Subject: Overhead loader for our twin laser lines

Hello,

We sell flat-bed laser cutters to steel door factories, mostly as two machines side by side. People still lift the sheets on and off by hand. We want an overhead gantry loader that lays raw sheet on both beds and takes the cut sheets away. We expect to sell 20 twin lines a year.

Daily work is door skins of about 960 x 2,300 mm. Now and then there is a full sheet of 3,050 x 1,250 mm. Thickness is 0.8 to 3 mm, the payload 100 kg. Cut sheets come off whole, with their parts held by tabs. A sheet change may stop a cutter for 45 s at most, and sheets must land within 2 mm.

The cutters' centre lines are 2,440 mm apart and the beds lie 900 mm above the floor. Raw stacks are up to 120 mm high. The left line needs something for its stack to lie on; the other stations use our 750 mm high trolleys. Parked, the loader must leave 1.9 m of free height over the stations.

The halls give us 6 m under the roof and a floor of 10.5 x 5 m. There is no crane: no single lift during erection may exceed 500 kg. Supply is 400 V three-phase, with at most 14 kW of installed motor power, and air at 6 bar. Cutting dust is everywhere. Emergency stop must follow ISO 13850, and neither the load nor the lifting axis may drop when power or air fails.

We aim at 90,000 euros a line ex works, without the control cabinet.

We know your works as a general machine builder: foundry and moulding partners, machining, sheet metal, welding, gear cutting, heat treatment, coating, and the usual trade suppliers of profiles, drives and pneumatics.

Regards,
Purchasing, laser lines

**Design reasoning**

**What 45 seconds and one straight line allow**

Stack, bed and unloading station can lie on one line per cutter, so each gantry needs only travel and lift. A cross axis would add a drive to every carriage, and the price speaks against it. The stack must then lie true on the line, which is a job for the stack table.

I first try one carriage per gantry, at 0.94 m/s travel and 0.47 m/s lift. It runs in, clears the bed, crosses to the raw stack, comes back and runs out again, which is about 39 s of motion. That leaves 6 s for two grips, two releases, separating the top sheet and checking for doubles. It is too tight. With two carriages the loader already holds its sheet. Three runs of 3.5 m and four strokes of 750 mm take about 20 s. I take two, on shared rails.

With the largest sheet they must stay 3,050 + 300 = 3,350 mm apart. The bed centre is 4,500 mm from each portal and a carriage parks 1,000 mm from its own, so they can stand 3,500 mm apart. That fits a 9 m span. A full sheet at a station reaches through the portal, so the columns stand 1,290 mm apart inside, 20 mm clear of it on each side. With 180 mm columns the portal is 1,650 mm wide.

**One beam or two**

A carriage with ram, frame, pads and sheet is estimated at 230 + 175 + 26 + 100 = 531 kg, or 5.2 kN. Hung 250 mm beside a single 140 x 240 x 6 tube, it twists the tube by 1.1 mrad at mid-span. At bed height, 3.2 m below, that is 3.6 mm sideways and changes with the load. With 2 mm allowed, the single beam loses. Two such beams, 780 mm apart with the ram midway, mainly bend: 2,600 N x 9,000³ / (48 x 210,000 x 33.6e6) = 5.6 mm for a carriage at mid-span. At mid-span that is a change of height, which sprung pads absorb. Near the portals it also slopes the rails, by up to 2,600 x 9,000² / (16 x 210,000 x 33.6e6) = 1.9 mrad, which moves the other carriage's pads at the stack about 6 mm along the line.

The columns are 180 x 180 x 6 tube. If both carriages brake at their drives' peak of 4.5 kN, each of four columns takes 2.3 kN, which gives 10 mm and 39 MPa even as free cantilevers. The frame's weldments are S235 tube, plate and flat bar, sawn or laser-cut and welded. At 20 lines a year, casting patterns would not fit the price.

A gantry welded in one piece breaks the 500 kg limit, so columns, top beams, crossbars and rail beams bolt together. A bare rail beam with its seats and feet weighs about 400 kg. Rails and racks go on after it is up.

**Straight rails on welded tube**

A 6 mm wall is too thin to mill straight after welding. I weld 18 mm flat bar on as seats, straighten and stress-relieve, then mill floor, datum shoulder and threads in one line. The floor ends at 13.5 mm, so there is 4.5 mm of stock for a beam straightened to within 2 mm. On site each beam is shimmed, slid to gauge in slots that give 6 mm of travel, and dowelled.

The rack lies on its side on the beam and its teeth overhang the seat, so dust falls through the gaps. The rail blocks have wipers and the gearboxes are sealed.

**Lift under a 6 m roof**

The pads must reach below a 700 mm table top and park above 1.9 m. I choose 1,500 mm of stroke, from 679 to 2,179 mm. With the guide standing on the carriage, the ram would have to be about 3.65 m long and would rise to 6.2 m, through the roof. So the guide hangs below the deck as a tower 1,000 mm high, with four size 25 blocks in pairs 400 mm apart. The ram is then 2,720 mm long, a 170 x 150 box of 6 mm plate with windows to save mass. Its head reaches 5.35 m.

Hanging the tower costs stiffness in the deck. The deck is 15 mm S355 with a 150 mm high cheek over each rail and two cross ribs, one over the tower and one over the ends of its webs. It runs on four size 30 blocks, 500 mm apart along each rail.

**One rack and pinion for both axes**

Belts over 5 m would be cheaper but stretch, and a broken lift belt drops the ram. Both axes use the same module 3 rack, 20-tooth case-hardened pinion and drive plate, so one set-up serves eight drives per line.

- Travel: a 1.5 kW, 4.8 N m servo through 10:1 gives 4.8 x 10 x 0.94 / 0.03 = 1.5 kN. The motor's rotor, 2.4 kg and 70 mm in diameter, counts as 0.0015 x (10 / 0.03)² = about 167 kg at the rack, so 2 m/s² takes 1.4 kN for 531 + 167 kg. For loads when the drive brakes at its peak I leave the rotor out, which is the safe side.
- Lift: a 2 kW, 6.4 N m servo through 20:1 gives 4.0 kN. The ram, frame, pads and sheet weigh 301 kg: 2.95 kN to hold. At 2 m/s², with the rotor counting as 667 kg, it takes 4.9 kN for a quarter of a second, which the 12 kN peak covers.
- Brake: holding takes 2,950 x 0.03 / 20 = 4.4 N m at the motor; the brake holds 15 N m.

Past each range come a limit switch, then an overrun, then polyurethane buffers. For service, a toothed block slides into the lift rack and holds the ram while its motor is off.

**Holding sheet with holes in it**

A magnet strong enough for 3 mm sheet would also pull up the second 0.8 mm one. I use vacuum: eight foam pads of ten cells each. One cell is 1,313 mm², so 80 cells at 0.6 bar hold 6.3 kN against 0.98 kN of sheet. A cut sheet leaves cells open, so each draws through its own 0.6 mm orifice. With half of them open I estimate 2.9 kN. Two ejectors each feed one pad on every arm, so losing one leaves the grip centred. If air fails, check valves keep the vacuum on whole sheet; over a cut sheet's open cells it leaks away within seconds.

The pads are 820 mm apart over their outer edges, 70 mm inside a door skin on each side, and 1,450 mm lengthwise. They float 25 mm on sprung stems. The frame is sawn 40-series aluminium profile: light, and it needs no machining. Corner brackets on top of the cross profiles alone would keep them from tilting by friction, an estimated 350 N m against 255 N m. That is 1.4 times, too little over a hanging sheet. So each crossing has two more, before and behind the cross profile and screwed up into the long one, which hold by form. Each of a cross profile's two crossings takes 128 N m. Over 68 mm that is 1.9 kN on a foot screw, and 1.9 x 28 / 20 = 2.7 kN on a leg screw. An M8 screw yields at about 23 kN, and the slot's lips see about 110 MPa even if only 20 mm of them bear.

**Stack table**

A full stack weighs 3.05 x 1.25 x 0.12 x 7,850 = 3,590 kg. The table is welded 4 mm tube on six legs, located by two floor pins. It is 2,250 mm long, so 800 mm of a full stack overhangs toward the portal. At 0.8 mm that end would droop about 300 mm, so the table needs a support under it before release. Two side stops set the stack on the ram's line for widths from 960 to 1,250 mm. Two magnets fan the top sheets. Stops and magnets stand 130 mm above the table top.

The table stands close to its portal: a full stack's centre is 1,022 mm from it, and the ram comes to 1,000 mm. The magnets so end about 390 mm short of a full sheet on the bed. With the table 315 mm nearer to the bed, only about 70 mm would be left for the cutter's frame.

**Leads, assembly and service**

Seven lines run up a column, along a tray on the beam and through a 78 x 50 energy chain to each carriage. A 46 x 26 chain in a trough beside the ram takes air and one signal cable down.

Floor plates are levelled first, then come columns, top beams, crossbars, rail beams, rails and racks. The travel blocks slide on from the beam ends, the carriages are lowered onto them, and the end stops close the way behind. Travel drives, rams, lift drives and suction frames follow. Drives come off as units, with their mesh set by a jack screw.

**Check against the brief**

- Payload 100 kg: met by calculation, an estimated 2.9 kN of grip on cut sheet against 0.98 kN, and 4.0 kN of lift against 2.95 kN.
- Sheet change 45 s: met by calculation, 20 s of motion, which leaves 25 s for gripping, releasing and settling.
- Placement within 2 mm: to be tested. In a stop at the drive's peak with the ram down I estimate 8 mm of sway at the pads, which must settle first. The control must correct the 6 mm from the rails' slope.
- Door skins: met. At 0.8 mm their 425 mm overhang droops about 28 mm.
- Full sheets: met at 3 mm, with about 25 mm of droop. Missed at 0.8 mm in soft grades: an 800 mm overhang droops about 300 mm and reaches 185 MPa. Before release for such orders the suction frame must grow to 2,200 mm over its outer pads, with more pads between them and room for it between the carriages. Thicknesses in between are to be tested.
- Stack 120 mm: met in height, with 10 mm to spare at the stops. The table's strength under 3,590 kg must still be worked out.
- Centre lines 2,440 mm, beds at 900 mm, trolleys at 750 mm: met, with gantries 2,440 mm apart and pads that reach down to 679 mm.
- Free height 1.9 m: met, 2.18 m, or 2.15 m under a door skin. Missed under a full 0.8 mm sheet, 2.18 - 0.30 = 1.88 m, until the suction frame grows.
- Roof 6 m: met, 5.35 m, or 5.42 m with overrun used and buffer squeezed.
- Floor 10.5 x 5 m: met, 9.4 x 4.31 m over the floor plates, and 10.05 m long with full sheets held at both stations.
- Lifts under 500 kg: met, about 400 kg.
- 400 V, 14 kW: met, 4 x (1.5 + 2.0) = 14 kW installed.
- Air at 6 bar: met, the ejectors are made for it.
- Dust: to be tested in service.
- ISO 13850: to be tested. The stop buttons' grey lids must first get the yellow background that it asks for.
- Nothing drops: met by calculation for the lifting axis, and for the load when only power fails, as the ejectors' valves are normally open. How long whole sheet stays up without air is to be tested. Missed for cut sheets when air fails: their open cells empty the vacuum through the orifices, and there is no reservoir. Before release each unloader needs an air receiver and a way to lower its ram without mains power. The receiver, still to be sized, must keep the ejectors drawing until the sheet is down.
- 90,000 euros: not costed, which must be done before release. Plain steel sections, no cross axis and one common rack and pinion serve it.

Other trade-offs: parts must stay tabbed in the sheet. Not every dealer stocks the 140 x 240 and 180 x 220 mm tubes, so their supply must be settled first. The brief doesn't say how far the cutter's frame reaches toward the stack table. More than 390 mm past a full sheet it would meet the magnets, so the buyer must confirm its size before release. Some changes are not in the model yet: it still has the 1,450 mm suction frame and the grey lids, and it lacks the table's support, the air receivers and the way to lower the ram without mains power.

design.py (build123d, millimetres) builds the pieces and their assembly, and ends with product, the parts list, where each made piece names the folder of its shop programs. Its other words: bodies: what moves as one, the first standing still; joins: how the copies of a body hold; joints: a tree, each at 0 in the pose drawn; stops: copies that meet at the end of a range; couples: gears, screws, belts and cables; springs: their two ends; cables: drawn only; order: each copy with the way it comes from, and how far; show: about six seconds of the product at work; stands: false if it is held, hung or bolted down; mounted: what a wall, door or bench holds; carries: the load of its use; yearly: how many are made in a year; spec: the ratings, loads, sizes and flows of such a product; drives: what moves each axis; tools: tool points with their payload. Part 1 of 4:

FILE: design.py
"""Double-beam gantry sheet loader: two gantries side by side, each with a loading and an unloading carriage."""
import math
from collections import defaultdict
from functools import cache

from build123d import *


# ---------------------------------------------------------------- sizes
RIGHT, LEFT, BACK, FRONT, UP, DOWN = (1, 0, 0), (-1, 0, 0), (0, 1, 0), (0, -1, 0), (0, 0, 1), (0, 0, -1)
STANDING = (Align.CENTER, Align.CENTER, Align.MIN)
HANGING = (Align.CENTER, Align.CENTER, Align.MAX)
SIDES = (-1, 1)
PITCH = {5: 0.8, 6: 1, 8: 1.25, 10: 1.5, 12: 1.75, 16: 2}  # ISO metric coarse
CLEARANCE = {5: 5.5, 6: 6.6, 8: 9, 10: 11, 12: 13.5, 16: 17.5, 20: 22}  # ISO 273, medium


def grid(xs, ys):
    return [(x, y) for x in xs for y in ys]


def corners(x, y):
    return grid((-x, x), (-y, y))


def row(length, pitch):
    """As many places as fit into the length, centred on it."""
    count = round(length / pitch)
    return [(k - (count - 1) / 2) * pitch for k in range(count)]


# Portals
GANTRY_PITCH, SPAN = 2440, 9000
PORTAL_W, PORTAL_H = 1650, 3900
COLUMN, TOP_BEAM_H, CROSSBAR, CROSSBAR_D = 180, 220, 140, 120
WALL, TUBE_R, CROSSBAR_WALL = 6, 12, 4
FLANGE_T, FLOOR_PLATE, FOOT_PLATE, FLANGE = 20, 400, 300, 280
FLANGE_BOLT, BOLT_GRID, ANCHOR, ANCHOR_GRID = 16, 115, 20, 170
BOLT_L, BOLT_WASHER, BOLT_WASHER_T = 40, 30, 3  # the flange bolts engage 16 mm or more
ANCHOR_PROUD = 65  # the studs are drawn above the floor only
LEVELLER, LEVELLER_L = 16, 60  # four screws level each floor plate before it is grouted; they are drawn run back, and the grout as part of the floor
VENT, CORNER_R = 40, 5
RIB, SMALL_RIB, RIB_T, RIB_RELIEF, RIB_TIP, RIB_OFFSET = (50, 70), (45, 45), 10, 10, 8, 45
CROSSBAR_Z, END_PLATE, END_PLATE_T, END_BOLT, END_RIB_OFFSET = 3230, (260, 180), 12, 12, 30
COLUMN_PAD_T = 15
BRACE_PAD, BRACE_PAD_Y = (140, 115), -40
CAP_T, CAP_SLOT = 6, (130, 50)
CABLE_HOLE, CONNECTOR_Z, CABLE_EXIT_Z = 50, 1300, 3500
CONNECTOR_BOX, CONNECTOR_HOLES = (140, 220, 70), grid((0,), (-122, 122))
EARTH_AT, EARTH_LUG_T, EARTH_LUG_L = (38, -175), 1.5, 20  # the column's earth screw, from the connector box
COLUMN_X = (PORTAL_W - COLUMN) / 2
COLUMN_Z, HEAD_Z = 2 * FLANGE_T, PORTAL_H - TOP_BEAM_H - 2 * FLANGE_T
COLUMN_L, TOP_BEAM_L = HEAD_Z - COLUMN_Z, PORTAL_W - 2 * CAP_T
CROSSBAR_L = PORTAL_W - 2 * (COLUMN + COLUMN_PAD_T + END_PLATE_T)
BEAM_HOLES = grid((-BOLT_GRID, 0, BOLT_GRID), (-BOLT_GRID, BOLT_GRID))
FLANGE_HOLES = BEAM_HOLES + grid((-BOLT_GRID, BOLT_GRID), (0,))
ANCHOR_HOLES, END_HOLES = corners(ANCHOR_GRID, ANCHOR_GRID), grid((-102, 0, 102), (-74, 74))
LEVELLER_HOLES = grid((-ANCHOR_GRID, ANCHOR_GRID), (0,)) + grid((0,), (-ANCHOR_GRID, ANCHOR_GRID))
# Each beam is shimmed to height and slid to gauge in its pads' slots; then pad and foot are reamed together for two dowels
SHIM_T, GAUGE_SLOT, DOWEL, DOWEL_L, DOWEL_HOLES = 1, 6, 10, 40, grid((-105, 105), (0,))

# Rail beams
BEAM_W, BEAM_H, BEAM_X, BEAM_OVERHANG = 140, 240, 390, 110
BEAM_L, BEAM_Z = SPAN + 2 * (BEAM_OVERHANG - CAP_T), PORTAL_H + 2 * FLANGE_T + SHIM_T
BEAM_TOP = BEAM_Z + BEAM_H
BEAM_MAIN_L = 5900  # each beam is butt-welded from two lengths that the saw takes, well off mid-span
HOME, TRAVEL = 1000, 5000  # the ram's nearest place to its portal, and its run
# Seats of rails and racks: 18 mm bar is welded on, the weldment is straightened to 2 mm and stress relieved, and then the portal mill cuts floor, datum shoulder and threads in line, with 4.5 mm of stock
# The seats lie end to end, in lengths that one welder lays and clamps
SEAT_BAR, SEAT_T, SHOULDER_H, SEAT_GAP = 18, 13.5, 4, 2
SEATS = {"Travel rail": dict(w=35, edge=-16, datum=14, length=960, pitch=80, screw=8),  # the bar's edge and the shoulder, from the line of the screws
         "Lift rail": dict(w=28, edge=-11.5, datum=11.5, length=720, pitch=60, screw=6),
         "Rack": dict(w=30, edge=-10, datum=10, length=625, pitch=125, screw=8)}
RAIL_X = 420
TRAVEL_RAIL = dict(w=28, h=26, length=7680, pitch=80, screw=8, bore=14, sunk=12)  # HGR30
TRAVEL_BLOCK = dict(w=60, h=45, length=97, steel=70, under=6, holes=20, screw=8, tapped=10)  # HGH30CA
RAIL_Z = BEAM_TOP + SEAT_T
END_STOP, END_STOP_HOLES, END_STOP_SUNK = (60, 120, 100), grid((0,), (-30, 5, 40)), 80  # at the portal
# The inner stop stands on the rack's beam only, where the other carriage passes it; the pinion has 210 mm of rack left when its buffers are flat
INNER_STOP, INNER_STOP_Z, INNER_BUFFER_PITCH, STOP_RIB = (65, 140), BEAM_TOP - 85, 70, (60, 120)
BUFFERS, BUFFER_STUD = {"Travel": (60, 60, 10), "Lift": (60, 60, 10), "Ram": (40, 40, 8), "Table": (30, 20, 8)}, 12  # diameter, length, thread
# Past its range an axis trips its limit switch, and brakes in the overrun. Failing that, a pair of 60 mm buffers takes 360 J in 42 mm
# At full speed, with their rotors, a loaded carriage brings 310 J and a loaded ram going down 230 J; an empty ram going up brings 40 J to a buffer that takes 54 J
TRIP, OVERRUN = 5, {"Travel": 60, "Lift": 30}
TRAY, TRAY_L, TRAY_COUNT, TRAY_Z, SHEET_T = (95, 80, 55), 1200, 7, 4060, 2  # width, inner wall, outer wall
TRAY_PAD, TRAY_HOLE_END, TRAY_HOLE_Z, TRAY_GAP = (70, 30, 20), 18, 68, 1
TRAY_X = BEAM_X + BEAM_W / 2 + TRAY_PAD[2] + TRAY[0] / 2
DOG, SWITCH_GAP, SWITCH_OUT = (120, 100, 10), 2, 3  # the gap is set by the switch's thread

# Rack and pinion, the same on both axes: module 3, 20 degrees
MODULE, TEETH, PRESSURE_ANGLE, BACKLASH, PINION_W, ROOT_R = 3, 20, 20, 0.1, 30, 1.5
PITCH_R, TOOTH_PITCH = MODULE * TEETH / 2, math.pi * MODULE
RACK, RACK_HOLE_X, RACK_HOLE_PITCH, RACK_BORE, RACK_SUNK = 29, -16, 125, 14, 9
TRAVEL_RACK_L, LIFT_RACK_L = 5625, 1875
SHAFT, KEY, KEY_DEPTH, KEYWAY_DEPTH = 32, (10, 8, 40), 5, 3.3  # DIN 6885
PINION_HUB, PINION_L, HUB_R, KEYWAY_R = 50, 53, 0.8, 0.5
END_SCREW, END_SCREW_L, END_THREAD = 12, 30, 28  # the centre thread of a 32 mm shaft, DIN 332-2
END_WASHER, END_WASHER_T, COUNTERSINK, LEAD_IN = 40, 8, 26.9, 0.5

# Gearboxes and motors: size 115 output, 130 motor flange
PILOT, OUTPUT_PCD, MOTOR_PCD, OUTPUT_FLANGE, MOTOR_FLANGE = 110, 130, 145, 115, 130
COLLAR, COLLAR_L, MOTOR_SHAFT, MOTOR_SHAFT_L, MOTOR_FLANGE_T = 45, 14, 22, 55, 12
GEARBOX_L, MOTOR_L = {"Travel": 170, "Lift": 200}, {"Travel": 230, "Lift": 290}
RATIO, MOTOR_NM, MOTOR_RPM, EFFICIENCY = {"Travel": 10, "Lift": 20}, {"Travel": 4.8, "Lift": 6.4}, 3000, 0.94
POWER_SOCKET, ENCODER_SOCKET, SOCKET_OUT, LEAD_END = 70, 20, 95, 80  # from the motor's back end; the plugs' mouths and the leads' ends from its axis
PLATE_T, DRIVE_PLATE, DRIVE_WINDOW, DRIVE_BOLT, DRIVE_SLOT = 15, (140, 200), 124, 10, 17
DRIVE_HOLES = corners(48, 84)
OUTPUT_HOLES, MOTOR_HOLES = (corners(*[pcd / 2 * math.cos(math.radians(45))] * 2) for pcd in (OUTPUT_PCD, MOTOR_PCD))
JACK_LUG, JACK_Z, JACK_GAP, JACK_L = (30, 20, 15), 9, 5, 30
JACK_HOLES = [(JACK_Z - JACK_LUG[1] / 2, 0)]

# Ram, from the underside of its foot; the rails and the rack are on its back
RAM_W, RAM_D, RAM_T, RAM_H, RAM_CAP_T = 170, 150, 6, 2720, 15
RAM_FOOT, RAM_FOOT_YS = (300, 350), (-150, -110, 110, 150)
RAM_L = RAM_H - PLATE_T
WINDOW_W, WINDOW_L, WINDOW_PITCH, WINDOW_Z, WINDOW_R = 85, 270, 355, 300, 8
WEB = WINDOW_PITCH - WINDOW_L
WINDOWS = [(45, WINDOW_Z - WEB), *[(z, z + WINDOW_L) for z in range(WINDOW_Z, 2400, WINDOW_PITCH)], (WINDOW_Z + 6 * WINDOW_PITCH, 2690)]
FOOT_TOP, LIFT = 2580, 1500  # the foot's highest place, and the stroke
LIFT_RAIL = dict(w=23, h=22, length=2160, pitch=60, screw=6, bore=11, sunk=9)  # HGR25
LIFT_BLOCK = dict(w=48, h=40, length=84, steel=58, under=5.5, holes=17.5, screw=6, tapped=8)  # HGH25CA
LIFT_RAIL_X = 65
LIFT_RAIL_Z, LIFT_RACK_Z, LIFT_SEAT_Y = RAM_H + RAM_CAP_T - LIFT_RAIL["length"] / 2, 1650, RAM_D / 2 + SEAT_T  # rails and rack outlast the overrun and the buffers' stroke
LANE_X, STOP_BLOCK, LUG_Z = 17, (40, 40, 45), 590  # the pinion, the upper stop and the switch lie in one lane between rack and rail
TOP_STOP, TOP_STOP_Y, TOP_STOP_BOLT, TOP_STOP_HOLES = (306, 60, 25), 45, 12, grid((-66, 66), (0,))  # a bar across the ram's head: 180 MPa with 15 kN on each end
# A dog for each end of the stroke, welded on as a thicker blank and milled in line with the seats; the ram's back lies three ranges from the switch
LIFT_DOG, LIFT_DOG_BLANK, LIFT_DOG_X, LIFT_SWITCH_GAP = (44, 60, 5), 8, 26, 1
TROUGH, TROUGH_WALL, TROUGH_L, TROUGH_Z = (160, 60), 2, 1860, 45
TROUGH_X, TROUGH_Y, TROUGH_TOP = (RAM_W + TROUGH[0]) / 2, (TROUGH[1] - RAM_D) / 2, TROUGH_Z + TROUGH_L
RAM_CABLE_WAY = (-33, TROUGH_TOP + 95)  # in the side plate, over the trough
LIP, LIP_FLARE, LIP_INSET = (46, 20, 20), 30, 30  # lead the chain into the trough: width, leg inside it, flared leg

# Carriage, from the ram's axis
CARRIAGE_W, CARRIAGE_FRONT, CARRIAGE_BACK, OPENING, OPENING_R = 960, -165, 465, (-105, 123), 10
# The deck is a ribbed saddle: a cheek over each rail, and between them a rib over the tower and one over the ends of its webs
# When the travel drive brakes a full load at its peak with the ram down, the welds see 120 MPa at most and the pads give 8 mm
DECK_T, CHEEK_T, SADDLE_H, SADDLE_RIB_T, SADDLE_RIB_YS = 15, 10, 150, 8, (134, 400)
DECK_SEAT, SEAT_DEPTH, SEAT_MARGIN, SEAT_R = 3, 2, 2, 10  # the blocks' seats in deck and tower, milled after welding by a cutter that reaches past the shelves; on the rack's side one wall is their datum
TRAVEL_BLOCKS = grid((-RAIL_X, RAIL_X), (-100, 400))
CARRIAGE_Z = RAIL_Z + TRAVEL_BLOCK["h"] - DECK_SEAT
CARRIAGE_TOP = CARRIAGE_Z + DECK_T
TRAVEL_DRIVE = (306, 265)
TRAVEL_RACK_X, TRAVEL_RACK_Y = TRAVEL_DRIVE[0] + PITCH_R, HOME + TRAVEL / 2 + TRAVEL_DRIVE[1]
SWITCH, SWITCH_PITCH, SWITCH_L, TRAVEL_SWITCH = 12, 1, 70, (BEAM_X + BEAM_W / 2 + DOG[2] / 2, 80)
TOWER_W, TOWER_H = 500, 1000
TOWER_Y, TOWER_Z = LIFT_SEAT_Y + LIFT_BLOCK["h"] - SEAT_DEPTH, CARRIAGE_Z - TOWER_H
TOWER_BACK, POST, POST_X = TOWER_Y + PLATE_T, (60, 450, 10), TROUGH_X + TROUGH[0] / 2 + 20
OPENING_W = 2 * (POST_X + POST[2])
LIFT_BLOCKS = grid((-LIFT_RAIL_X, LIFT_RAIL_X), (55, 455))  # on the tower, from its lower edge
LIFT_DRIVE = (LANE_X, 195)
LIFT_SWITCH = (38, 310)
LIFT_DOG_ZS = [TOWER_Z + LIFT_SWITCH[1] - FOOT_TOP + LIFT / 2 + s * (LIFT / 2 + TRIP + LIFT_DOG[1] / 2) for s in SIDES]
TOWER_WEB, TOWER_WEB_TIP, TOWER_WEB_X = (265, TOWER_H), 80, 215
SHELF, SHELF_X = (60, 120), 123  # one on each side of the ram, for the buffers that catch its top stop
SHELF_Z = FOOT_TOP - LIFT + RAM_H + RAM_CAP_T - OVERRUN["Lift"] - BUFFERS["Lift"][1]
EAR, EAR_X, EAR_BUFFER_X = (95, 210, 20), TOWER_WEB_X + SADDLE_RIB_T / 2, 285  # behind the tower's edge, for the buffers that meet the inner stop
INNER_STOP_Y = HOME + TRAVEL + OVERRUN["Travel"] + TOWER_BACK + EAR[2] + BUFFERS["Travel"][1]
# Service lock: a toothed block slides endwise into the rack through a base on the tower, whose window takes the flanks' thrust, and a screw pins it in or out
# A jack screw sets the base to any place of a tooth pitch, and then carries it. The block's tail stays proud of the base as its grip. The lock is drawn open and not listed as a joint
LOCK, LOCK_TEETH, LOCK_Z, LOCK_THROW, LOCK_PLAY, LOCK_Y = (30, 100), 5, 380, 32, 0.3, TOWER_Y - 5
LOCK_BASE, LOCK_WINDOW_R, LOCK_HOLES, LOCK_SCREW, LOCK_SET, LOCK_JACK_L = (100, 76, 20), 0.6, grid((-33, 33), (0,)), 10, 10, 30
LOCK_L, LOCK_PIN_DEPTH, LOCK_PIN_AT = LOCK_TEETH * TOOTH_PITCH, 15, TOWER_BACK + LOCK_BASE[2] / 2 - LOCK_Y
LOCK_X = LANE_X - PITCH_R - MODULE + LOCK[0] / 2 + 0.5  # its teeth go in 0.5 short of full depth
JUNCTION_BOX, JUNCTION_AT, JUNCTION_HOLES = (120, 100, 60), (0, 250), grid((-70, 70), (0,))
CABLE_WAY = (120, 320)  # through the carriage plate, on the chain's side
STRIKER, STRIKER_Z, NOSES, CHEEK_TOP = 60, 15, (-225, 710), (100, 430)  # a buffer's plate on each end of a cheek; the rear ones keep two empty suction frames apart
# Carried sheets reach past those buffers, so each carriage watches a reflector on the other, and both stop at the sheet's length plus 300 mm; they need 220
GAP_SENSOR, GAP_SENSOR_OUT, REFLECTOR = (45, 100), 25, (60, 60, 4)
END_STOP_Y = HOME + NOSES[0] - BUFFERS["Travel"][1] - OVERRUN["Travel"] - END_STOP[1] / 2
DECK_EARTH, CLIPS, CLIP_REACH = (250, 365), grid((28,), (660, 860)), (10, 4.5)  # earth screw; clips of the lift switch's lead on the tower
# Twin clips lead the air hose and the signal cable round the ram's way: over the front saddle rib, and up the chain post's outer face
TWIN_REACH, TWIN_LEADS, CLIP_W, CLIP_T = (18, 7), (8, 10), 12, 2
RIB_CLIPS, POST_CLIPS = grid((-310, 310), (110,)), grid((0,), (30, 190))

# Energy chains. Each is drawn as its rolling bend and its two end brackets; the straight runs between them, which grow and shrink, as strands
TRAVEL_CHAIN = dict(w=78, h=50, radius=200, links=9, legs=(3, 1), shoes=TRAY[0] - 2 * SHEET_T - 0.6)  # its upper run spans 2.7 m without support
LIFT_CHAIN = dict(w=46, h=26, radius=55, links=6, legs=(2, 2), shoes=0)  # its loop has 20 mm of room across the trough, and 10 mm in width
CHAIN_WALL, CHAIN_END_L, CHAIN_HOLES = 3, 50, grid((-14, 14), (0,))
CHAIN_LOW = TRAY_Z + SHEET_T + TRAVEL_CHAIN["h"] / 2
CHAIN_HIGH = CHAIN_LOW + 2 * TRAVEL_CHAIN["radius"]
ARM_T, ARM_W, ARM_X, ARM_FOOT, ARM_Y, ARM_HOLES = 5, 80, 400, 70, 80, grid((-45,), (-22, 22))
ARM_H, ARM_REACH = CHAIN_HIGH - TRAVEL_CHAIN["h"] / 2 - CARRIAGE_TOP, TRAY_X + TRAVEL_CHAIN["w"] / 2 - ARM_X
BEND_HOME, BEND_LOWEST = HOME - 100, 2890  # the travel chain's bend with the carriage at home, the lift chain's with the ram down
MOVING_END_Z, FIXED_END_Z = TROUGH_TOP + 35, CARRIAGE_Z + POST[1] - 35  # the lift chain's brackets, on the ram and on the post
LOOP_HALF = LIFT_CHAIN["radius"] + LIFT_CHAIN["h"] / 2
CHAIN_PAD, CHAIN_PAD_TAP, CHAIN_PADS = 50, 7, {"Ram": TROUGH_X - LOOP_HALF - RAM_W / 2, "Post": POST_X - TROUGH_X - LOOP_HALF}  # bring each bracket in line with its run

# Suction frame, from the underside of the ram's foot
PROFILE, SLOT_W, SLOT_LIP, SLOT_ROOM, SLOT_DEPTH, PROFILE_CORE, PROFILE_CHAMFER = 40, 8.2, 4, 20, 12.2, 6.8, 2  # 40 series, slot 8
LONG_L, LONG_X, CROSS_L, CROSS_Y, ARM_L, PAD_X, PAD_Y = 1200, 120, 700, 525, 360, 310, 135
LONG_Z, CROSS_Z, PAD_ARM_Z = -PROFILE, -3 * PROFILE, -4.5 * PROFILE
BRACKET, BRACKET_W, BRACKET_T, BRACKET_FOOT_HOLE = 40, 36, 6, 28
BRACKET_SCREW = 8  # the corner brackets before and behind each crossing keep the cross profiles from tilting by form
ANGLE, ANGLE_L, ANGLE_HOLE = (40, 80), 80, 24
STEM_PLATE, STEM_PLATE_HOLES, STEM_X = (200, 60, 10), grid((0,), (-18, 18)), 72
STEM_PLATE_Z, PAD_Z = PAD_ARM_Z - PROFILE / 2 - STEM_PLATE[2], -340
PAD, PAD_R, FOAM_T, FLOAT = (200, 130, 40), 8, 20, 25
CELL, CELL_R, CELLS = (28, 48), 6, grid(row(190, 38), (-29, 29))
# Every cell draws through an orifice of its own, so one that lies over a kerf or a cut-out leaks only 2.7 l/min
THROTTLE_T, ORIFICE = 1, 0.6
PAD_FACE = -PAD[2] - THROTTLE_T - FOAM_T
CHANNEL, CHANNEL_DEPTH, STEM_TAP, PROBE_TAP = (176, 20), 20, 17, 13
PORT, PORT_PITCH, PORT_DRILL = 13.157, 1.337, 11.8  # G1/4, ISO 228
BUSH, BUSH_L, BUSH_HEAD, BUSH_TAIL, BUSH_BORE, BUSH_PRESS = 22, 30, 26, 4, 12, 0.05  # its head lies on the stem plate and carries the load; a circlip keeps it from rising
CIRCLIP, CIRCLIP_GROOVE, CIRCLIP_ROOM = (27, 1.2), (21, 1.3), 0.7  # DIN 471 for 22 mm, with room under the plate, which is left as rolled
STEM_ROD, STEM_SHANK, STEM_COLLAR, STEM_COLLAR_L, STEM_FLATS = 11.85, 16, 22, 25, 19
STEM_STUD, STEM_STUD_L, STEM_TIP, STEM_TIP_L, STEM_NUT_H, RELIEF_W = 10, 14, 8, 14, 9.4, 3
BUSH_Z = STEM_PLATE_Z - BUSH_TAIL - PAD_Z  # the bush's underside over the pad
SPRING_WIRE, SPRING_D, SPRING_COILS, SPRING_FREE, SPRING_FITTED = 1.6, 20, 16, 115, BUSH_Z - STEM_COLLAR_L
EJECTOR, EJECTOR_Z, EJECTOR_HOLES, LUG_T = (160, 56, 50), CROSS_Z - PROFILE / 2, grid((-92, 92), (0,)), 6
SPLITTER, SPLITTER_Y, SPLITTER_X, SPLITTER_HOLES = (60, 40, 30), 135, 45, corners(22, 12)[::3]
PROBE, PROBE_PITCH, PROBE_L, PLUG_L = 18, 1, 90, 12
STACK_PROBE_Y, STACK_PROBE_Z = -130, -45
# The double sheet probe is sprung in its holder: its face is level with the foam's, and stays on the sheet as the foam is squeezed
PROBE_HEAD, PROBE_ROD, PROBE_COLLAR, PROBE_HOLDER_L, PROBE_STROKE = (24, 20), 12, (16, 6), 50, 12
PROBE_HOLDER_Z = PROBE_HEAD[1] + PROBE_STROKE  # over the probe's face
SHEET_PROBE_L = PROBE_HOLDER_Z + PROBE_HOLDER_L + PROBE_COLLAR[1] + PLUG_L
STRIP, STRIP_END, FRAME_SCREW = (14, 6), 12, 6  # tapped strips that lie under the slots' lips
PROBE_PLATE, PROBE_PLATE_HOLES, PROBE_Y = (50, 70, 6), grid((-15, 15), (PAD[1] / 2 - 12,)), PAD[1] / 2 + 22

# Sheet table
TABLE_AT, TABLE_W, TABLE_H, LEG_X, LEG_PITCH = (0, 1420), 880, 700, 385, 1100  # near enough to the portal to leave 390 mm between the magnets and a full sheet on the bed
LEG, TABLE_RAIL_H, TABLE_WALL, TABLE_R, STRETCHER_Z, BUMPER_Z = 50, 80, 4, 6, 235, 560
RIVET_NUT, RIVET_HEAD = 11, 1.5  # M8, for bumpers, side stops and fanners
LEG_L, STRETCHER_L = TABLE_H - TABLE_RAIL_H - CAP_T, 2 * LEG_X - LEG
SIDE_RAIL_L, TIE_L = 2 * LEG_PITCH - LEG, LEG_PITCH - LEG
STACK = (960, 2300, 70)
# The table drops over two pins in the floor, on the ram's line. The stack lies against two side stops, set for sheets 960 to 1250 wide, and two magnets that fan its top sheets apart
FLOOR_PIN, FLOOR_PIN_PROUD, FOOT_HOLE = 12, 20, 12.5
SIDE_STOP, SIDE_STOP_T, SIDE_STOP_PROUD, SIDE_STOP_SET, SIDE_STOP_XS = (80, 395), 6, 130, 145, (250, 330)  # stops and magnets stand over a full stack of 120
SIDE_STOP_H = TABLE_RAIL_H + RIVET_HEAD + SIDE_STOP_T + SIDE_STOP_PROUD
FANNER, FANNER_X, FANNER_HOLES = (100, 40, SIDE_STOP_PROUD), 250, grid((-30, 30), (-TABLE_RAIL_H / 2,))
STACK_Y = TABLE_AT[1] + LEG_PITCH + LEG / 2 + RIVET_HEAD - STACK[1] / 2
CUTTER_Y, BED_Z, CARRY_Z, PAD_PRESS = SPAN / 2, 900, 1650, 10  # the cutter's bed lies at mid-span
PAYLOAD_KG, VACUUM = 100, 0.6  # bar of suction: eight pads hold 6.3 kN, and squeeze their foam by about a third
# On a cut sheet, whose parts stay in it by tabs, half of the cells may be open and the rest hold 2.9 kN. Each ejector feeds one pad on every arm, and alone holds 3.1 kN, centred

# The four loaders: gantry, end (0 near, 1 far), the side of travel drive and trough, the ram's distance from its portal, its drop
LOADERS = {"left loader": (0, 0, -1, 1450, 530), "left unloader": (0, 1, -1, 1300, 1100), "right loader": (1, 0, 1, 1100, 50), "right unloader": (1, 1, 1, 1100, 50)}


def around(centres, offsets):
    return [(x + dx, y + dy) for x, y in centres for dx, dy in offsets]


def block_holes(block):
    return corners(block["holes"], block["holes"])


def block_seat(block):
    return block["w"] + 2 * SEAT_MARGIN, block["length"] + 2 * SEAT_R


def seat_centres(blocks, datum_side):
    """On the datum side a seat lies off its block, so that its outer wall touches it."""
    return [(x - datum_side * SEAT_MARGIN * (x * datum_side > 0), y) for x, y in blocks]


def seat_holes(seat):
    return grid((0,), row(seat["length"], seat["pitch"]))


def rail_holes(rail):
    return grid((0,), row(rail["length"], rail["pitch"]))


def rack_holes(length):
    return grid((0,), row(length, RACK_HOLE_PITCH))


RAM_FOOT_HOLES = grid((-LONG_X, LONG_X), RAM_FOOT_YS)
RAM_FOOT_TAPS = around(grid((-SPLITTER_X, SPLITTER_X), (SPLITTER_Y,)), SPLITTER_HOLES)
RAM_CAP_HOLES = around([(0, TOP_STOP_Y)], TOP_STOP_HOLES)
TOWER_TAPS = around([LIFT_DRIVE], DRIVE_HOLES) + around([(LOCK_X, LOCK_Z)], LOCK_HOLES)


def carriage_taps(hand):
    """The carriage plate's tapped holes by thread, for the drive on that side."""
    return {DRIVE_BOLT: around([(hand * TRAVEL_DRIVE[0], TRAVEL_DRIVE[1])], DRIVE_HOLES), 8: [(-hand * (ARM_X + x), ARM_Y + y) for x, y in ARM_HOLES], 6: [*around([JUNCTION_AT], JUNCTION_HOLES), (-hand * DECK_EARTH[0], DECK_EARTH[1])]}


# ---------------------------------------------------------------- features that many pieces share
def drill(points, d, plane=Plane.XY, depth=None):
    """Holes of diameter d at points of a plane, through all or to a depth."""
    with Locations(*[plane * Pos(*p) for p in points]):
        Hole(d / 2, depth)


def tap_blind(points, d, plane, depth):
    """A blind thread, and its core hole three pitches deeper."""
    drill(points, d, plane, depth)
    drill(points, core(d), plane, depth + 3 * PITCH[d])


def core(d):
    return round(d - PITCH[d] + 0.01, 1)


def tube(w, h, wall, radius, length, plane=Plane.XY):
    """A rectangular hollow section, centred on the plane."""
    with BuildPart() as piece:
        with BuildSketch(plane):
            RectangleRounded(w, h, radius)
            RectangleRounded(w - 2 * wall, h - 2 * wall, radius - wall, mode=Mode.SUBTRACT)
        extrude(amount=length / 2, both=True)
    return piece.part


def plate(w, h, thick, *holes, radius=CORNER_R):
    """A plate on z = 0 with round corners; holes are (points, diameter)."""
    with BuildPart() as piece:
        with BuildSketch():
            RectangleRounded(w, h, radius)
        extrude(amount=thick)
        for points, d in holes:
            drill(points, d)
    return piece.part


def flat_bar(w, length, thick, *holes):
    """A length of flat bar along y, on z = 0; holes are (points, diameter)."""
    with BuildPart() as piece:
        Box(w, length, thick, align=STANDING)
        for points, d in holes:
            drill(points, d)
    return piece.part


def guide_seat(seat):
    """Along y on z = 0, its screws on x = 0 and its datum shoulder toward +x."""
    edge, datum, back, top = seat["edge"], seat["datum"], seat["edge"] + seat["w"], SEAT_T + SHOULDER_H
    with BuildPart() as piece:
        with BuildSketch(Plane.XZ):
            Polygon((edge, 0), (back, 0), (back, top), (datum, top), (datum, SEAT_T), (edge, SEAT_T), align=None)
        extrude(amount=(seat["length"] - SEAT_GAP) / 2, both=True)
        drill(seat_holes(seat), seat["screw"])  # the drill's point runs on into the wall beneath, which is drawn whole
    return piece.part


def turned(outline):
    """A solid of revolution about z through (radius, z) points."""
    with BuildPart() as piece:
        with BuildSketch(Plane.XZ):
            Polygon(*outline, align=None)
        revolve(axis=Axis.Z)
    return piece.part


def gusset(out, high, tip, thick=RIB_T):
    """A rib with its corner at the origin, cut back there to clear the seam."""
    with BuildPart() as piece:
        with BuildSketch():
            Polygon((RIB_RELIEF, 0), (out, 0), (out, tip), (tip, high), (0, high), (0, RIB_RELIEF), align=None)
        extrude(amount=thick / 2, both=True)
    return piece.part


def slotted_cap(w, h):
    with BuildPart() as piece:
        with BuildSketch():
            RectangleRounded(w, h, TUBE_R)
            SlotOverall(*CAP_SLOT, rotation=90, mode=Mode.SUBTRACT)
        extrude(amount=CAP_T)
    return piece.part


# ---------------------------------------------------------------- portal pieces
@cache
def make_floor_plate():
    return plate(FLOOR_PLATE, FLOOR_PLATE, FLANGE_T, (ANCHOR_HOLES, CLEARANCE[ANCHOR]), (FLANGE_HOLES, FLANGE_BOLT), (LEVELLER_HOLES, LEVELLER))


@cache
def make_foot_plate():
    return plate(FOOT_PLATE, FOOT_PLATE, FLANGE_T, (FLANGE_HOLES, CLEARANCE[FLANGE_BOLT]), ([(0, 0)], VENT))


@cache
def make_head_flange():
    return plate(FLANGE, FLANGE, FLANGE_T, (FLANGE_HOLES, CLEARANCE[FLANGE_BOLT]), ([(0, 0)], VENT))


@cache
def make_beam_flange():
    return plate(FLANGE, FLANGE, FLANGE_T, (FLANGE_HOLES, FLANGE_BOLT))


@cache
def make_beam_pad():
    """Slotted across the beam that it carries."""
    with BuildPart() as piece:
        with BuildSketch():
            RectangleRounded(FLANGE, FLANGE, CORNER_R)
            with Locations(*BEAM_HOLES):
                SlotCenterToCenter(GAUGE_SLOT, CLEARANCE[FLANGE_BOLT], mode=Mode.SUBTRACT)
        extrude(amount=FLANGE_T)
        drill(DOWEL_HOLES, DOWEL)
    return piece.part


@cache
def make_beam_shim():
    return plate(FLANGE, FLANGE, SHIM_T, (BEAM_HOLES, CLEARANCE[FLANGE_BOLT]), (DOWEL_HOLES, DOWEL + 0.5))


@cache
def make_beam_foot():
    return plate(FLANGE, FLANGE, FLANGE_T, (BEAM_HOLES, FLANGE_BOLT), (DOWEL_HOLES, DOWEL))


@cache
def make_column():
    return tube(COLUMN, COLUMN, WALL, TUBE_R, COLUMN_L)


COLUMN_MID = COLUMN_Z + COLUMN_L / 2
COLUMN_CABLE_HOLES = grid((0,), (CONNECTOR_Z - COLUMN_MID, CABLE_EXIT_Z - COLUMN_MID))
COLUMN_BOX_HOLES = around(COLUMN_CABLE_HOLES[:1], [*CONNECTOR_HOLES, EARTH_AT])


@cache
def make_cable_column():
    """The column that carries a loader's cables; its holes face the span."""
    with BuildPart() as piece:
        add(make_column())
        face = Plane((0, COLUMN / 2, 0), x_dir=LEFT, z_dir=BACK)
        drill(COLUMN_CABLE_HOLES, CABLE_HOLE, face, 2 * WALL)
        drill(COLUMN_BOX_HOLES, 6, face, 2 * WALL)
    return piece.part


@cache
def make_rib():
    return gusset(*RIB, RIB_TIP, PLATE_T)


@cache
def make_small_rib():
    return gusset(*SMALL_RIB, RIB_TIP)


@cache
def make_column_pad():
    return plate(*END_PLATE, COLUMN_PAD_T, (END_HOLES, END_BOLT))


@cache
def make_end_plate():
    return plate(*END_PLATE, END_PLATE_T, (END_HOLES, CLEARANCE[END_BOLT]), ([(0, 0)], VENT))


@cache
def make_crossbar():
    return tube(CROSSBAR_D, CROSSBAR, CROSSBAR_WALL, 2 * CROSSBAR_WALL, CROSSBAR_L, Plane.YZ)


@cache
def make_brace_pad():
    return plate(*BRACE_PAD, RIB_T, radius=2)


@cache
def make_top_beam():
    return tube(COLUMN, TOP_BEAM_H, WALL, TUBE_R, TOP_BEAM_L, Plane.YZ)


@cache
def make_top_beam_cap():
    return slotted_cap(COLUMN, TOP_BEAM_H)


# ---------------------------------------------------------------- rail beam pieces
@cache
def make_rail_beam():
    return tube(BEAM_W, BEAM_H, WALL, TUBE_R, BEAM_MAIN_L, Plane.XZ)


@cache
def make_rail_beam_tail():
    return tube(BEAM_W, BEAM_H, WALL, TUBE_R, BEAM_L - BEAM_MAIN_L, Plane.XZ)


@cache
def make_rail_beam_cap():
    return slotted_cap(BEAM_W, BEAM_H)


@cache
def make_beam_rib():
    return gusset(*SMALL_RIB, RIB_TIP, PLATE_T)  # behind the edge of the beam's foot


@cache
def make_travel_rail_seat():
    return guide_seat(SEATS["Travel rail"])


@cache
def make_travel_rack_seat():
    return guide_seat(SEATS["Rack"])


TRAY_PAD_HOLES = grid((0,), (-TRAY_HOLE_END, TRAY_HOLE_END))
TRAY_HOLES = grid((TRAY_HOLE_END - TRAY_L / 2, TRAY_L / 2 - TRAY_HOLE_END), (TRAY_HOLE_Z,))


@cache
def make_tray_pad():
    return flat_bar(TRAY_PAD[1], TRAY_PAD[0], TRAY_PAD[2], (TRAY_PAD_HOLES, 6))


@cache
def make_chain_tray():
    """Sheet folded to a U along y, the taller wall at -x; in lengths that the brake takes."""
    (w, inner, outer), t = TRAY, SHEET_T
    with BuildPart() as piece:
        with BuildSketch(Plane.XZ) as section:
            Polygon((-w / 2, 0), (w / 2, 0), (w / 2, outer), (w / 2 - t, outer), (w / 2 - t, t), (t - w / 2, t), (t - w / 2, inner), (-w / 2, inner), align=None)
            fillet(section.vertices().group_by(Axis.Y)[1], t)
            fillet(section.vertices().group_by(Axis.Y)[0], 2 * t)
        extrude(amount=(TRAY_L - TRAY_GAP) / 2, both=True)
        drill(TRAY_HOLES, CLEARANCE[6], Plane.YZ.offset(-w / 2), 2 * t)
    return piece.part


@cache
def make_middle_tray():
    """Takes the travel chain's fixed end."""
    with BuildPart() as piece:
        add(make_chain_tray())
        drill(CHAIN_HOLES, CLEARANCE[5], depth=2 * SHEET_T)
    return piece.part


@cache
def make_limit_dog():
    return plate(*DOG, radius=2)


@cache
def make_end_stop():
    w, length, h = END_STOP
    with BuildPart() as piece:
        Box(w, length, h, align=STANDING)
        with Locations(*[(x, y, h) for x, y in END_STOP_HOLES]):
            CounterBoreHole(CLEARANCE[8] / 2, RACK_BORE / 2, END_STOP_SUNK)
    return piece.part


@cache
def make_end_stop_pad():
    return flat_bar(*END_STOP[:2], SEAT_BAR, (END_STOP_HOLES, 8))


@cache
def make_inner_stop():
    return flat_bar(*INNER_STOP, PLATE_T)


@cache
def make_stop_rib():
    """Backs the inner stops, and the shelves on the tower."""
    return gusset(*STOP_RIB, 2 * RIB_TIP)


# ---------------------------------------------------------------- carriage pieces
def carriage_plate(hand):
    with BuildPart() as piece:
        with BuildSketch():
            with Locations((0, (CARRIAGE_FRONT + CARRIAGE_BACK) / 2)):
                RectangleRounded(CARRIAGE_W, CARRIAGE_BACK - CARRIAGE_FRONT, OPENING_R)
            with Locations((0, sum(OPENING) / 2)):
                RectangleRounded(OPENING_W, OPENING[1] - OPENING[0], OPENING_R, mode=Mode.SUBTRACT)
            with Locations((hand * TRAVEL_DRIVE[0], TRAVEL_DRIVE[1])):
                RectangleRounded(DRIVE_WINDOW, DRIVE_WINDOW, OPENING_R, mode=Mode.SUBTRACT)
            with Locations((-hand * CABLE_WAY[0], CABLE_WAY[1])):
                Circle(CABLE_HOLE / 2, mode=Mode.SUBTRACT)
        extrude(amount=DECK_T)
        with BuildSketch():
            with Locations(*seat_centres(TRAVEL_BLOCKS, hand)):
                RectangleRounded(*block_seat(TRAVEL_BLOCK), SEAT_R)
        extrude(amount=DECK_SEAT, mode=Mode.SUBTRACT)
        drill(around(TRAVEL_BLOCKS, block_holes(TRAVEL_BLOCK)), CLEARANCE[TRAVEL_BLOCK["screw"]])
        drill([(hand * TRAVEL_SWITCH[0], TRAVEL_SWITCH[1])], SWITCH)
        for d, points in carriage_taps(hand).items():
            drill(points, d)
    return piece.part


@cache
def make_carriage_plate_left():
    return carriage_plate(-1)


@cache
def make_carriage_plate_right():
    return carriage_plate(1)


@cache
def make_tower_plate():
    """Lies with the face that carries the blocks on top, its lower edge on y = 0."""
    with BuildPart() as piece:
        with BuildSketch():
            RectangleRounded(TOWER_W, TOWER_H, CORNER_R, align=(Align.CENTER, Align.MIN))
            with Locations(LIFT_DRIVE):
                RectangleRounded(DRIVE_WINDOW, DRIVE_WINDOW, OPENING_R, mode=Mode.SUBTRACT)
            with Locations((LOCK_X, LOCK_Z)):
                RectangleRounded(LOCK[0] + 4, round(LOCK_L) + LOCK_SET + 4, 3, mode=Mode.SUBTRACT)
        extrude(amount=-PLATE_T)
        with BuildSketch():
            with Locations(*seat_centres(LIFT_BLOCKS, -1)):
                RectangleRounded(*block_seat(LIFT_BLOCK), SEAT_R)
        extrude(amount=-SEAT_DEPTH, mode=Mode.SUBTRACT)
        drill(around(LIFT_BLOCKS, block_holes(LIFT_BLOCK)), CLEARANCE[LIFT_BLOCK["screw"]])
        drill([LIFT_SWITCH], SWITCH)
        drill(TOWER_TAPS, DRIVE_BOLT)
        drill(CLIPS, 5)
    return piece.part


@cache
def make_chain_post():
    return flat_bar(*POST, (POST_CLIPS, 5))


@cache
def make_chain_pad(where):
    with BuildPart() as piece:
        add(flat_bar(CHAIN_PAD, CHAIN_PAD, CHAIN_PADS[where]))
        tap_blind(CHAIN_HOLES, 5, Plane.XY.offset(CHAIN_PADS[where]), CHAIN_PAD_TAP)
    return piece.part


@cache
def make_striker():
    return flat_bar(STRIKER, STRIKER, PLATE_T, ([(0, 0)], BUFFERS["Travel"][2]))


@cache
def make_cheek():
    """Stands on y = 0 over a rail, and runs out past both ends of the deck as a fender."""
    front, rear, low, high = NOSES[0] + PLATE_T, NOSES[1] - PLATE_T, STRIKER_Z - STRIKER / 2, STRIKER_Z + STRIKER / 2
    with BuildPart() as piece:
        with BuildSketch():
            Polygon((front, low), (CARRIAGE_FRONT, 0), (CARRIAGE_BACK, 0), (rear, low), (rear, high), (CHEEK_TOP[1], SADDLE_H), (CHEEK_TOP[0], SADDLE_H), (front, high), align=None)
        extrude(amount=CHEEK_T / 2, both=True)
    return piece.part


def saddle_rib(points, d):
    """Stands on y = 0; its lower corners clear the cheeks' seams."""
    with BuildPart() as piece:
        with BuildSketch() as section:
            Rectangle(2 * RAIL_X - CHEEK_T, SADDLE_H, align=(Align.CENTER, Align.MIN))
            chamfer(section.vertices().group_by(Axis.Y)[0], RIB_RELIEF)
        extrude(amount=SADDLE_RIB_T / 2, both=True)
        drill(points, d)
    return piece.part


@cache
def make_saddle_rib():
    return saddle_rib(RIB_CLIPS, 5)


@cache
def make_rear_saddle_rib():
    return saddle_rib([GAP_SENSOR], PROBE)


@cache
def make_tower_web():
    return gusset(*TOWER_WEB, TOWER_WEB_TIP, SADDLE_RIB_T)


@cache
def make_tower_rib():
    return flat_bar(TOWER_WEB_TIP, 2 * TOWER_WEB_X - SADDLE_RIB_T, SADDLE_RIB_T)


SHELF_HOLES = [(0, TOP_STOP_Y - TOWER_Y + SHELF[1] / 2)]
EAR_HOLES = [(EAR_BUFFER_X - EAR_X - EAR[0] / 2, INNER_STOP_Z + s * INNER_BUFFER_PITCH / 2 - CARRIAGE_Z + EAR[1] / 2) for s in SIDES]


@cache
def make_buffer_shelf():
    return flat_bar(*SHELF, PLATE_T, (SHELF_HOLES, BUFFERS["Lift"][2]))


@cache
def make_buffer_ear():
    return flat_bar(*EAR, (EAR_HOLES, BUFFERS["Travel"][2]))


@cache
def make_stop_block():
    w, high, deep = STOP_BLOCK
    return flat_bar(w, deep, high, ([(0, 0)], BUFFERS["Ram"][2]))


@cache
def make_jack_lug():
    w, h, thick = JACK_LUG
    return flat_bar(h, w, thick, (JACK_HOLES, 8))


@cache
def make_drive_plate():
    """Carries a gearbox on its 110 H7 pilot; the slots set the pinion's mesh."""
    with BuildPart() as piece:
        with BuildSketch():
            RectangleRounded(*DRIVE_PLATE, CORNER_R)
            Circle(PILOT / 2, mode=Mode.SUBTRACT)
            with Locations(*DRIVE_HOLES):
                SlotOverall(DRIVE_SLOT, CLEARANCE[DRIVE_BOLT], mode=Mode.SUBTRACT)
        extrude(amount=PLATE_T)
        chamfer(piece.edges().filter_by(GeomType.CIRCLE).group_by(Axis.Z)[-1].sort_by(SortBy.RADIUS)[-1], LEAD_IN)
        drill(OUTPUT_HOLES, CLEARANCE[8])
    return piece.part


def tooth_flank():
    """(radius, half angle) up one involute flank, from the base circle to the tip."""
    alpha = math.radians(PRESSURE_ANGLE)
    base, tip = PITCH_R * math.cos(alpha), PITCH_R + MODULE
    involute = lambda r: math.tan(math.acos(base / r)) - math.acos(base / r)
    half = (TOOTH_PITCH / 2 - BACKLASH) / (2 * PITCH_R) + involute(PITCH_R)
    return [(r, half - involute(r)) for r in (base + (tip - base) * (k / 5) ** 2 for k in range(6))]


@cache
def make_pinion():
    root, flank = PITCH_R - 1.25 * MODULE, tooth_flank()
    polar = lambda r, a: (r * math.cos(a), r * math.sin(a))
    with BuildPart() as piece:
        with BuildSketch() as section:
            with BuildLine():
                for k in range(TEETH):
                    a, step, foot = 2 * math.pi * k / TEETH, 2 * math.pi / TEETH, flank[0][1]
                    Line(polar(root, a - foot), polar(flank[0][0], a - foot))
                    Spline(*[polar(r, a - half) for r, half in flank])
                    ThreePointArc(*[polar(flank[-1][0], a + s * flank[-1][1]) for s in (-1, 0, 1)])
                    Spline(*[polar(r, a + half) for r, half in reversed(flank)])
                    Line(polar(flank[0][0], a + foot), polar(root, a + foot))
                    ThreePointArc(polar(root, a + foot), polar(root, a + step / 2), polar(root, a + step - foot))
            make_face()
            fillet([v for v in section.vertices() if math.hypot(v.X, v.Y) < root + 0.01], ROOT_R)
        extrude(amount=PINION_W)
        with BuildSketch(Plane.XZ) as hub:
            Polygon((0, 0), (root - 0.1, 0), (root - 0.1, PINION_W), (PINION_HUB / 2, PINION_W), (PINION_HUB / 2, PINION_L), (0, PINION_L), align=None)
            fillet(hub.vertices().sort_by_distance((PINION_HUB / 2, PINION_W))[0], HUB_R)
        revolve(axis=Axis.Z)
        with Locations((0, 0, PINION_L)):
            CounterSinkHole(SHAFT / 2, SHAFT / 2 + LEAD_IN, counter_sink_angle=90)
        with BuildSketch():
            RectangleRounded(SHAFT / 2 + KEYWAY_DEPTH, KEY[0], KEYWAY_R, align=(Align.MIN, Align.CENTER))
        extrude(amount=PINION_L, mode=Mode.SUBTRACT)
    return piece.part


@cache
def make_end_washer():
    hole, rim, t = CLEARANCE[END_SCREW] / 2, END_WASHER / 2, END_WASHER_T
    return turned([(hole, 0), (rim, 0), (rim, t - LEAD_IN), (rim - LEAD_IN, t), (COUNTERSINK / 2, t), (hole, t - COUNTERSINK / 2 + hole)])


def rack_teeth(centres):
    """The outline of rack teeth that point to +x from the pitch line x = 0."""
    slope, half = math.tan(math.radians(PRESSURE_ANGLE)), TOOTH_PITCH / 4 - BACKLASH / 2
    tooth = [(-1.25 * MODULE, -1), (MODULE, -1), (MODULE, 1), (-1.25 * MODULE, 1)]
    return [(x, y + s * (half - x * slope)) for y in centres for x, s in tooth]


LOCK_PIN_HOLES = grid((MODULE - LOCK[0] / 2,), (LOCK_PIN_AT, LOCK_PIN_AT + LOCK_THROW))


@cache
def make_lock_block():
    """Service lock: slid into the lift rack along its own z, it holds the ram while the drive is off."""
    back = MODULE - LOCK[0]
    with BuildPart() as piece:
        with BuildSketch():
            Polygon((back, -LOCK_L / 2), (-1.25 * MODULE, -LOCK_L / 2), *rack_teeth(row(LOCK_L, TOOTH_PITCH)), (-1.25 * MODULE, LOCK_L / 2), (back, LOCK_L / 2), align=None)
        extrude(amount=LOCK[1])
        drill([(-x, z) for x, z in LOCK_PIN_HOLES], CLEARANCE[8], Plane((0, LOCK_L / 2, 0), x_dir=LEFT, z_dir=BACK), LOCK_PIN_DEPTH)
    return piece.part


@cache
def make_lock_base():
    w, h, thick = LOCK_BASE
    with BuildPart() as piece:
        with BuildSketch():
            RectangleRounded(w, h, CORNER_R)
            RectangleRounded(LOCK[0] + 2 * LOCK_PLAY, LOCK_L + 2 * LOCK_PLAY, LOCK_WINDOW_R, mode=Mode.SUBTRACT)
            with Locations(*LOCK_HOLES):
                SlotCenterToCenter(LOCK_SET, CLEARANCE[LOCK_SCREW], rotation=90, mode=Mode.SUBTRACT)
        extrude(amount=thick)
        drill([(0, thick / 2)], 8, Plane((0, h / 2, 0), x_dir=LEFT, z_dir=BACK), h / 2)
    return piece.part


ARM_TOP_HOLES = around([(TRAY_X - ARM_X, 0)], CHAIN_HOLES)


@cache
def make_chain_arm():
    """A Z of sheet: its foot on the carriage, its top under the travel chain's end."""
    t = ARM_T
    with BuildPart() as piece:
        with BuildSketch(Plane.XZ) as section:
            Polygon((-ARM_FOOT, 0), (0, 0), (0, ARM_H - t), (ARM_REACH, ARM_H - t), (ARM_REACH, ARM_H), (-t, ARM_H), (-t, t), (-ARM_FOOT, t), align=None)
            for corner, radius in (((0, 0), 2 * t), ((-t, t), t), ((-t, ARM_H), 2 * t), ((0, ARM_H - t), t)):
                fillet(section.vertices().sort_by_distance(corner)[0], radius)
        extrude(amount=ARM_W / 2, both=True)
        drill(ARM_HOLES, CLEARANCE[8])
        drill(ARM_TOP_HOLES, 5)
    return piece.part


# ---------------------------------------------------------------- ram pieces
@cache
def make_ram_face():
    with BuildPart() as piece:
        with BuildSketch():
            Rectangle(RAM_W, RAM_L, align=(Align.CENTER, Align.MIN))
            for low, high in WINDOWS:
                with Locations((0, (low + high) / 2 - PLATE_T)):
                    RectangleRounded(WINDOW_W, high - low, WINDOW_R, mode=Mode.SUBTRACT)
        extrude(amount=RAM_T / 2, both=True)
    return piece.part


@cache
def make_ram_side():
    with BuildPart() as piece:
        with BuildSketch():
            Rectangle(RAM_D - 2 * RAM_T, RAM_L, align=(Align.CENTER, Align.MIN))
        extrude(amount=RAM_T / 2, both=True)
    return piece.part


@cache
def make_ram_cable_side():
    with BuildPart() as piece:
        add(make_ram_side())
        drill([(RAM_CABLE_WAY[0], RAM_CABLE_WAY[1] - PLATE_T)], CABLE_HOLE)
    return piece.part


@cache
def make_ram_foot():
    return plate(*RAM_FOOT, PLATE_T, (RAM_FOOT_HOLES, CLEARANCE[FRAME_SCREW]), (RAM_FOOT_TAPS, 5), ([(0, STACK_PROBE_Y)], PROBE))


@cache
def make_ram_cap():
    return plate(RAM_W, RAM_D, RAM_CAP_T, (RAM_CAP_HOLES, TOP_STOP_BOLT), radius=2)


@cache
def make_top_stop():
    return plate(*TOP_STOP, (TOP_STOP_HOLES, CLEARANCE[TOP_STOP_BOLT]))


@cache
def make_lift_rail_seat():
    return guide_seat(SEATS["Lift rail"])


@cache
def make_lift_rack_seat():
    return guide_seat(SEATS["Rack"])


@cache
def make_ram_lug():
    return flat_bar(*STOP_BLOCK)


@cache
def make_lift_dog():
    return plate(*LIFT_DOG, radius=2)

@cache
def make_chain_trough():
    return tube(*TROUGH, TROUGH_WALL, 2 * TROUGH_WALL, TROUGH_L)


@cache
def make_trough_lip():
    """Its straight leg lies along -x with its back on z = 0; from the origin on, the other flares toward -z."""
    (w, leg, flare), t, angle = LIP, TROUGH_WALL, math.radians(LIP_FLARE)
    arc = lambda r, a: (r * math.sin(a), r * math.cos(a) - t)
    tip = lambda r: (arc(r, angle)[0] + flare * math.cos(angle), arc(r, angle)[1] - flare * math.sin(angle))
    with BuildPart() as piece:
        with BuildSketch(Plane.XZ):
            with BuildLine():
                Polyline((0, 0), (-leg, 0), (-leg, t), (0, t))
                Polyline(arc(t, angle), tip(t), tip(2 * t), arc(2 * t, angle))
                for r in (t, 2 * t):
                    ThreePointArc(arc(r, 0), arc(r, angle / 2), arc(r, angle))
            make_face()
        extrude(amount=w / 2, both=True)
    return piece.part


# ---------------------------------------------------------------- suction frame pieces
def profile_cells(count):
    return grid((0,), row(count * PROFILE, PROFILE))


def profile_outline(count):
    """The outline of a slotted profile that is one cell wide and count cells high."""
    half, points = PROFILE / 2, []
    slot = [(SLOT_W / 2, 0), (SLOT_W / 2, SLOT_LIP), (SLOT_ROOM / 2, SLOT_LIP), (SLOT_ROOM / 2, 2 * SLOT_LIP), (SLOT_ROOM / 4, SLOT_DEPTH)]
    for quarter, (cells, out) in enumerate([(1, count * half), (count, half)] * 2):
        side = [(PROFILE_CHAMFER - cells * half, 0)]
        for centre in row(cells * PROFILE, PROFILE):
            side += [(centre - u, depth) for u, depth in slot] + [(centre + u, depth) for u, depth in reversed(slot)]
        side.append((cells * half - PROFILE_CHAMFER, 0))
        turn = 1j ** quarter
        points += [((p := complex(u, depth - out) * turn).real, p.imag) for u, depth in side]
    return points


PROFILE_VOID = (34, 14)  # between the two cells of a 40 x 80 profile


def profile(count, length):
    """Along z, centred; count cells along y."""
    with BuildPart() as piece:
        with BuildSketch():
            Polygon(*profile_outline(count), align=None)
            with Locations(*profile_cells(count)):
                Circle(PROFILE_CORE / 2, mode=Mode.SUBTRACT)
            if count == 2:
                Rectangle(*PROFILE_VOID, mode=Mode.SUBTRACT)
        extrude(amount=length / 2, both=True)
    return piece.part


@cache
def make_long_profile():
    return profile(2, LONG_L)


@cache
def make_cross_profile():
    return profile(2, CROSS_L)


@cache
def make_pad_arm():
    return profile(1, ARM_L)


@cache
def make_arm_angle():
    """Its corner lies along x; the short leg on the arm, the long one against the cross profile."""
    with BuildPart() as piece:
        with BuildSketch(Plane.YZ):
            Rectangle(ANGLE[0], BRACKET_T, align=(Align.MIN, Align.MIN))
            Rectangle(BRACKET_T, ANGLE[1], align=(Align.MIN, Align.MIN))
        extrude(amount=ANGLE_L / 2, both=True)
        drill([(0, ANGLE_HOLE)], CLEARANCE[FRAME_SCREW])
        drill([(0, 1.5 * PROFILE)], CLEARANCE[BRACKET_SCREW], Plane.XZ)
    return piece.part


# The threads along each nut strip, by what it holds
STRIP_HOLES = {"Foot": RAM_FOOT_YS, "Flank": (-CROSS_Y, CROSS_Y), "Bracket": [s * LONG_X + t * (PROFILE / 2 + BRACKET_FOOT_HOLE) for s in SIDES for t in SIDES], "Angle": (-PAD_X, -LONG_X, LONG_X, PAD_X),
               "Sole": [s * CROSS_Y + t * (PROFILE / 2 + BRACKET_FOOT_HOLE) for s in SIDES for t in SIDES],
               "Ejector": [x for x, _ in EJECTOR_HOLES], "Arm": [s * (PROFILE / 2 + ANGLE_HOLE) for s in SIDES], "Pad": [s * PAD_Y + y for s in SIDES for _, y in STEM_PLATE_HOLES]}


@cache
def make_nut_strip(kind):
    screw = BRACKET_SCREW if kind in ("Flank", "Bracket", "Angle", "Sole") else FRAME_SCREW
    return flat_bar(STRIP[0], 2 * (max(STRIP_HOLES[kind]) + STRIP_END), STRIP[1], (grid((0,), STRIP_HOLES[kind]), screw))


STEMS = grid((-STEM_X, STEM_X), (0,))


@cache
def make_stem_plate():
    return plate(*STEM_PLATE, (STEM_PLATE_HOLES, CLEARANCE[FRAME_SCREW]), (STEMS, BUSH))


BUSH_SHOULDER = BUSH_TAIL + STEM_PLATE[2]


@cache
def make_stem_bush():
    bore, seat, head, groove, high = BUSH_BORE / 2, (BUSH + BUSH_PRESS) / 2, BUSH_HEAD / 2, CIRCLIP_GROOVE[0] / 2, BUSH_TAIL - CIRCLIP_ROOM
    low = high - CIRCLIP_GROOVE[1]
    return turned([(bore + LEAD_IN, 0), (seat - LEAD_IN, 0), (seat, LEAD_IN), (seat, low), (groove, low), (groove, high), (seat, high), (seat, BUSH_SHOULDER),
                   (head, BUSH_SHOULDER), (head, BUSH_L), (bore, BUSH_L), (bore, LEAD_IN)])


STEM_SHOULDER, STEM_NUT_Z = BUSH_Z - FLOAT, BUSH_Z + BUSH_L
STEM_TOP = STEM_NUT_Z + STEM_TIP_L


@cache
def make_stem():
    """Screws into the pad at z = 0; its shoulder ends the float, a lock nut on its tip carries the sheet."""
    stud, collar, shank, rod, tip = (d / 2 for d in (STEM_STUD, STEM_COLLAR, STEM_SHANK, STEM_ROD, STEM_TIP))
    with BuildPart() as piece:
        add(turned([(0, -STEM_STUD_L), (stud - 1, -STEM_STUD_L), (stud, 1 - STEM_STUD_L), (stud, -RELIEF_W), (stud - 1, -RELIEF_W), (stud - 1, 0), (collar, 0), (collar, STEM_COLLAR_L), (shank, STEM_COLLAR_L),
                    (shank, STEM_SHOULDER), (rod, STEM_SHOULDER), (rod, STEM_NUT_Z - LEAD_IN), (rod - LEAD_IN, STEM_NUT_Z), (tip - 0.8, STEM_NUT_Z), (tip - 0.8, STEM_NUT_Z + 2), (tip, STEM_NUT_Z + 2),
                    (tip, STEM_TOP - 1), (tip - 1, STEM_TOP), (0, STEM_TOP)]))
        with Locations(*[(0, s * (STEM_FLATS + STEM_COLLAR) / 2, 0) for s in SIDES]):
            Box(STEM_COLLAR, STEM_COLLAR, STEM_COLLAR_L, align=STANDING, mode=Mode.SUBTRACT)
    return piece.part


@cache
def make_stem_spring():
    with BuildPart() as piece:
        Cylinder(SPRING_D / 2, SPRING_FITTED, align=STANDING)
        Hole(SPRING_D / 2 - SPRING_WIRE)
    return piece.part


CHANNEL_YS = sorted({y for _, y in CELLS})
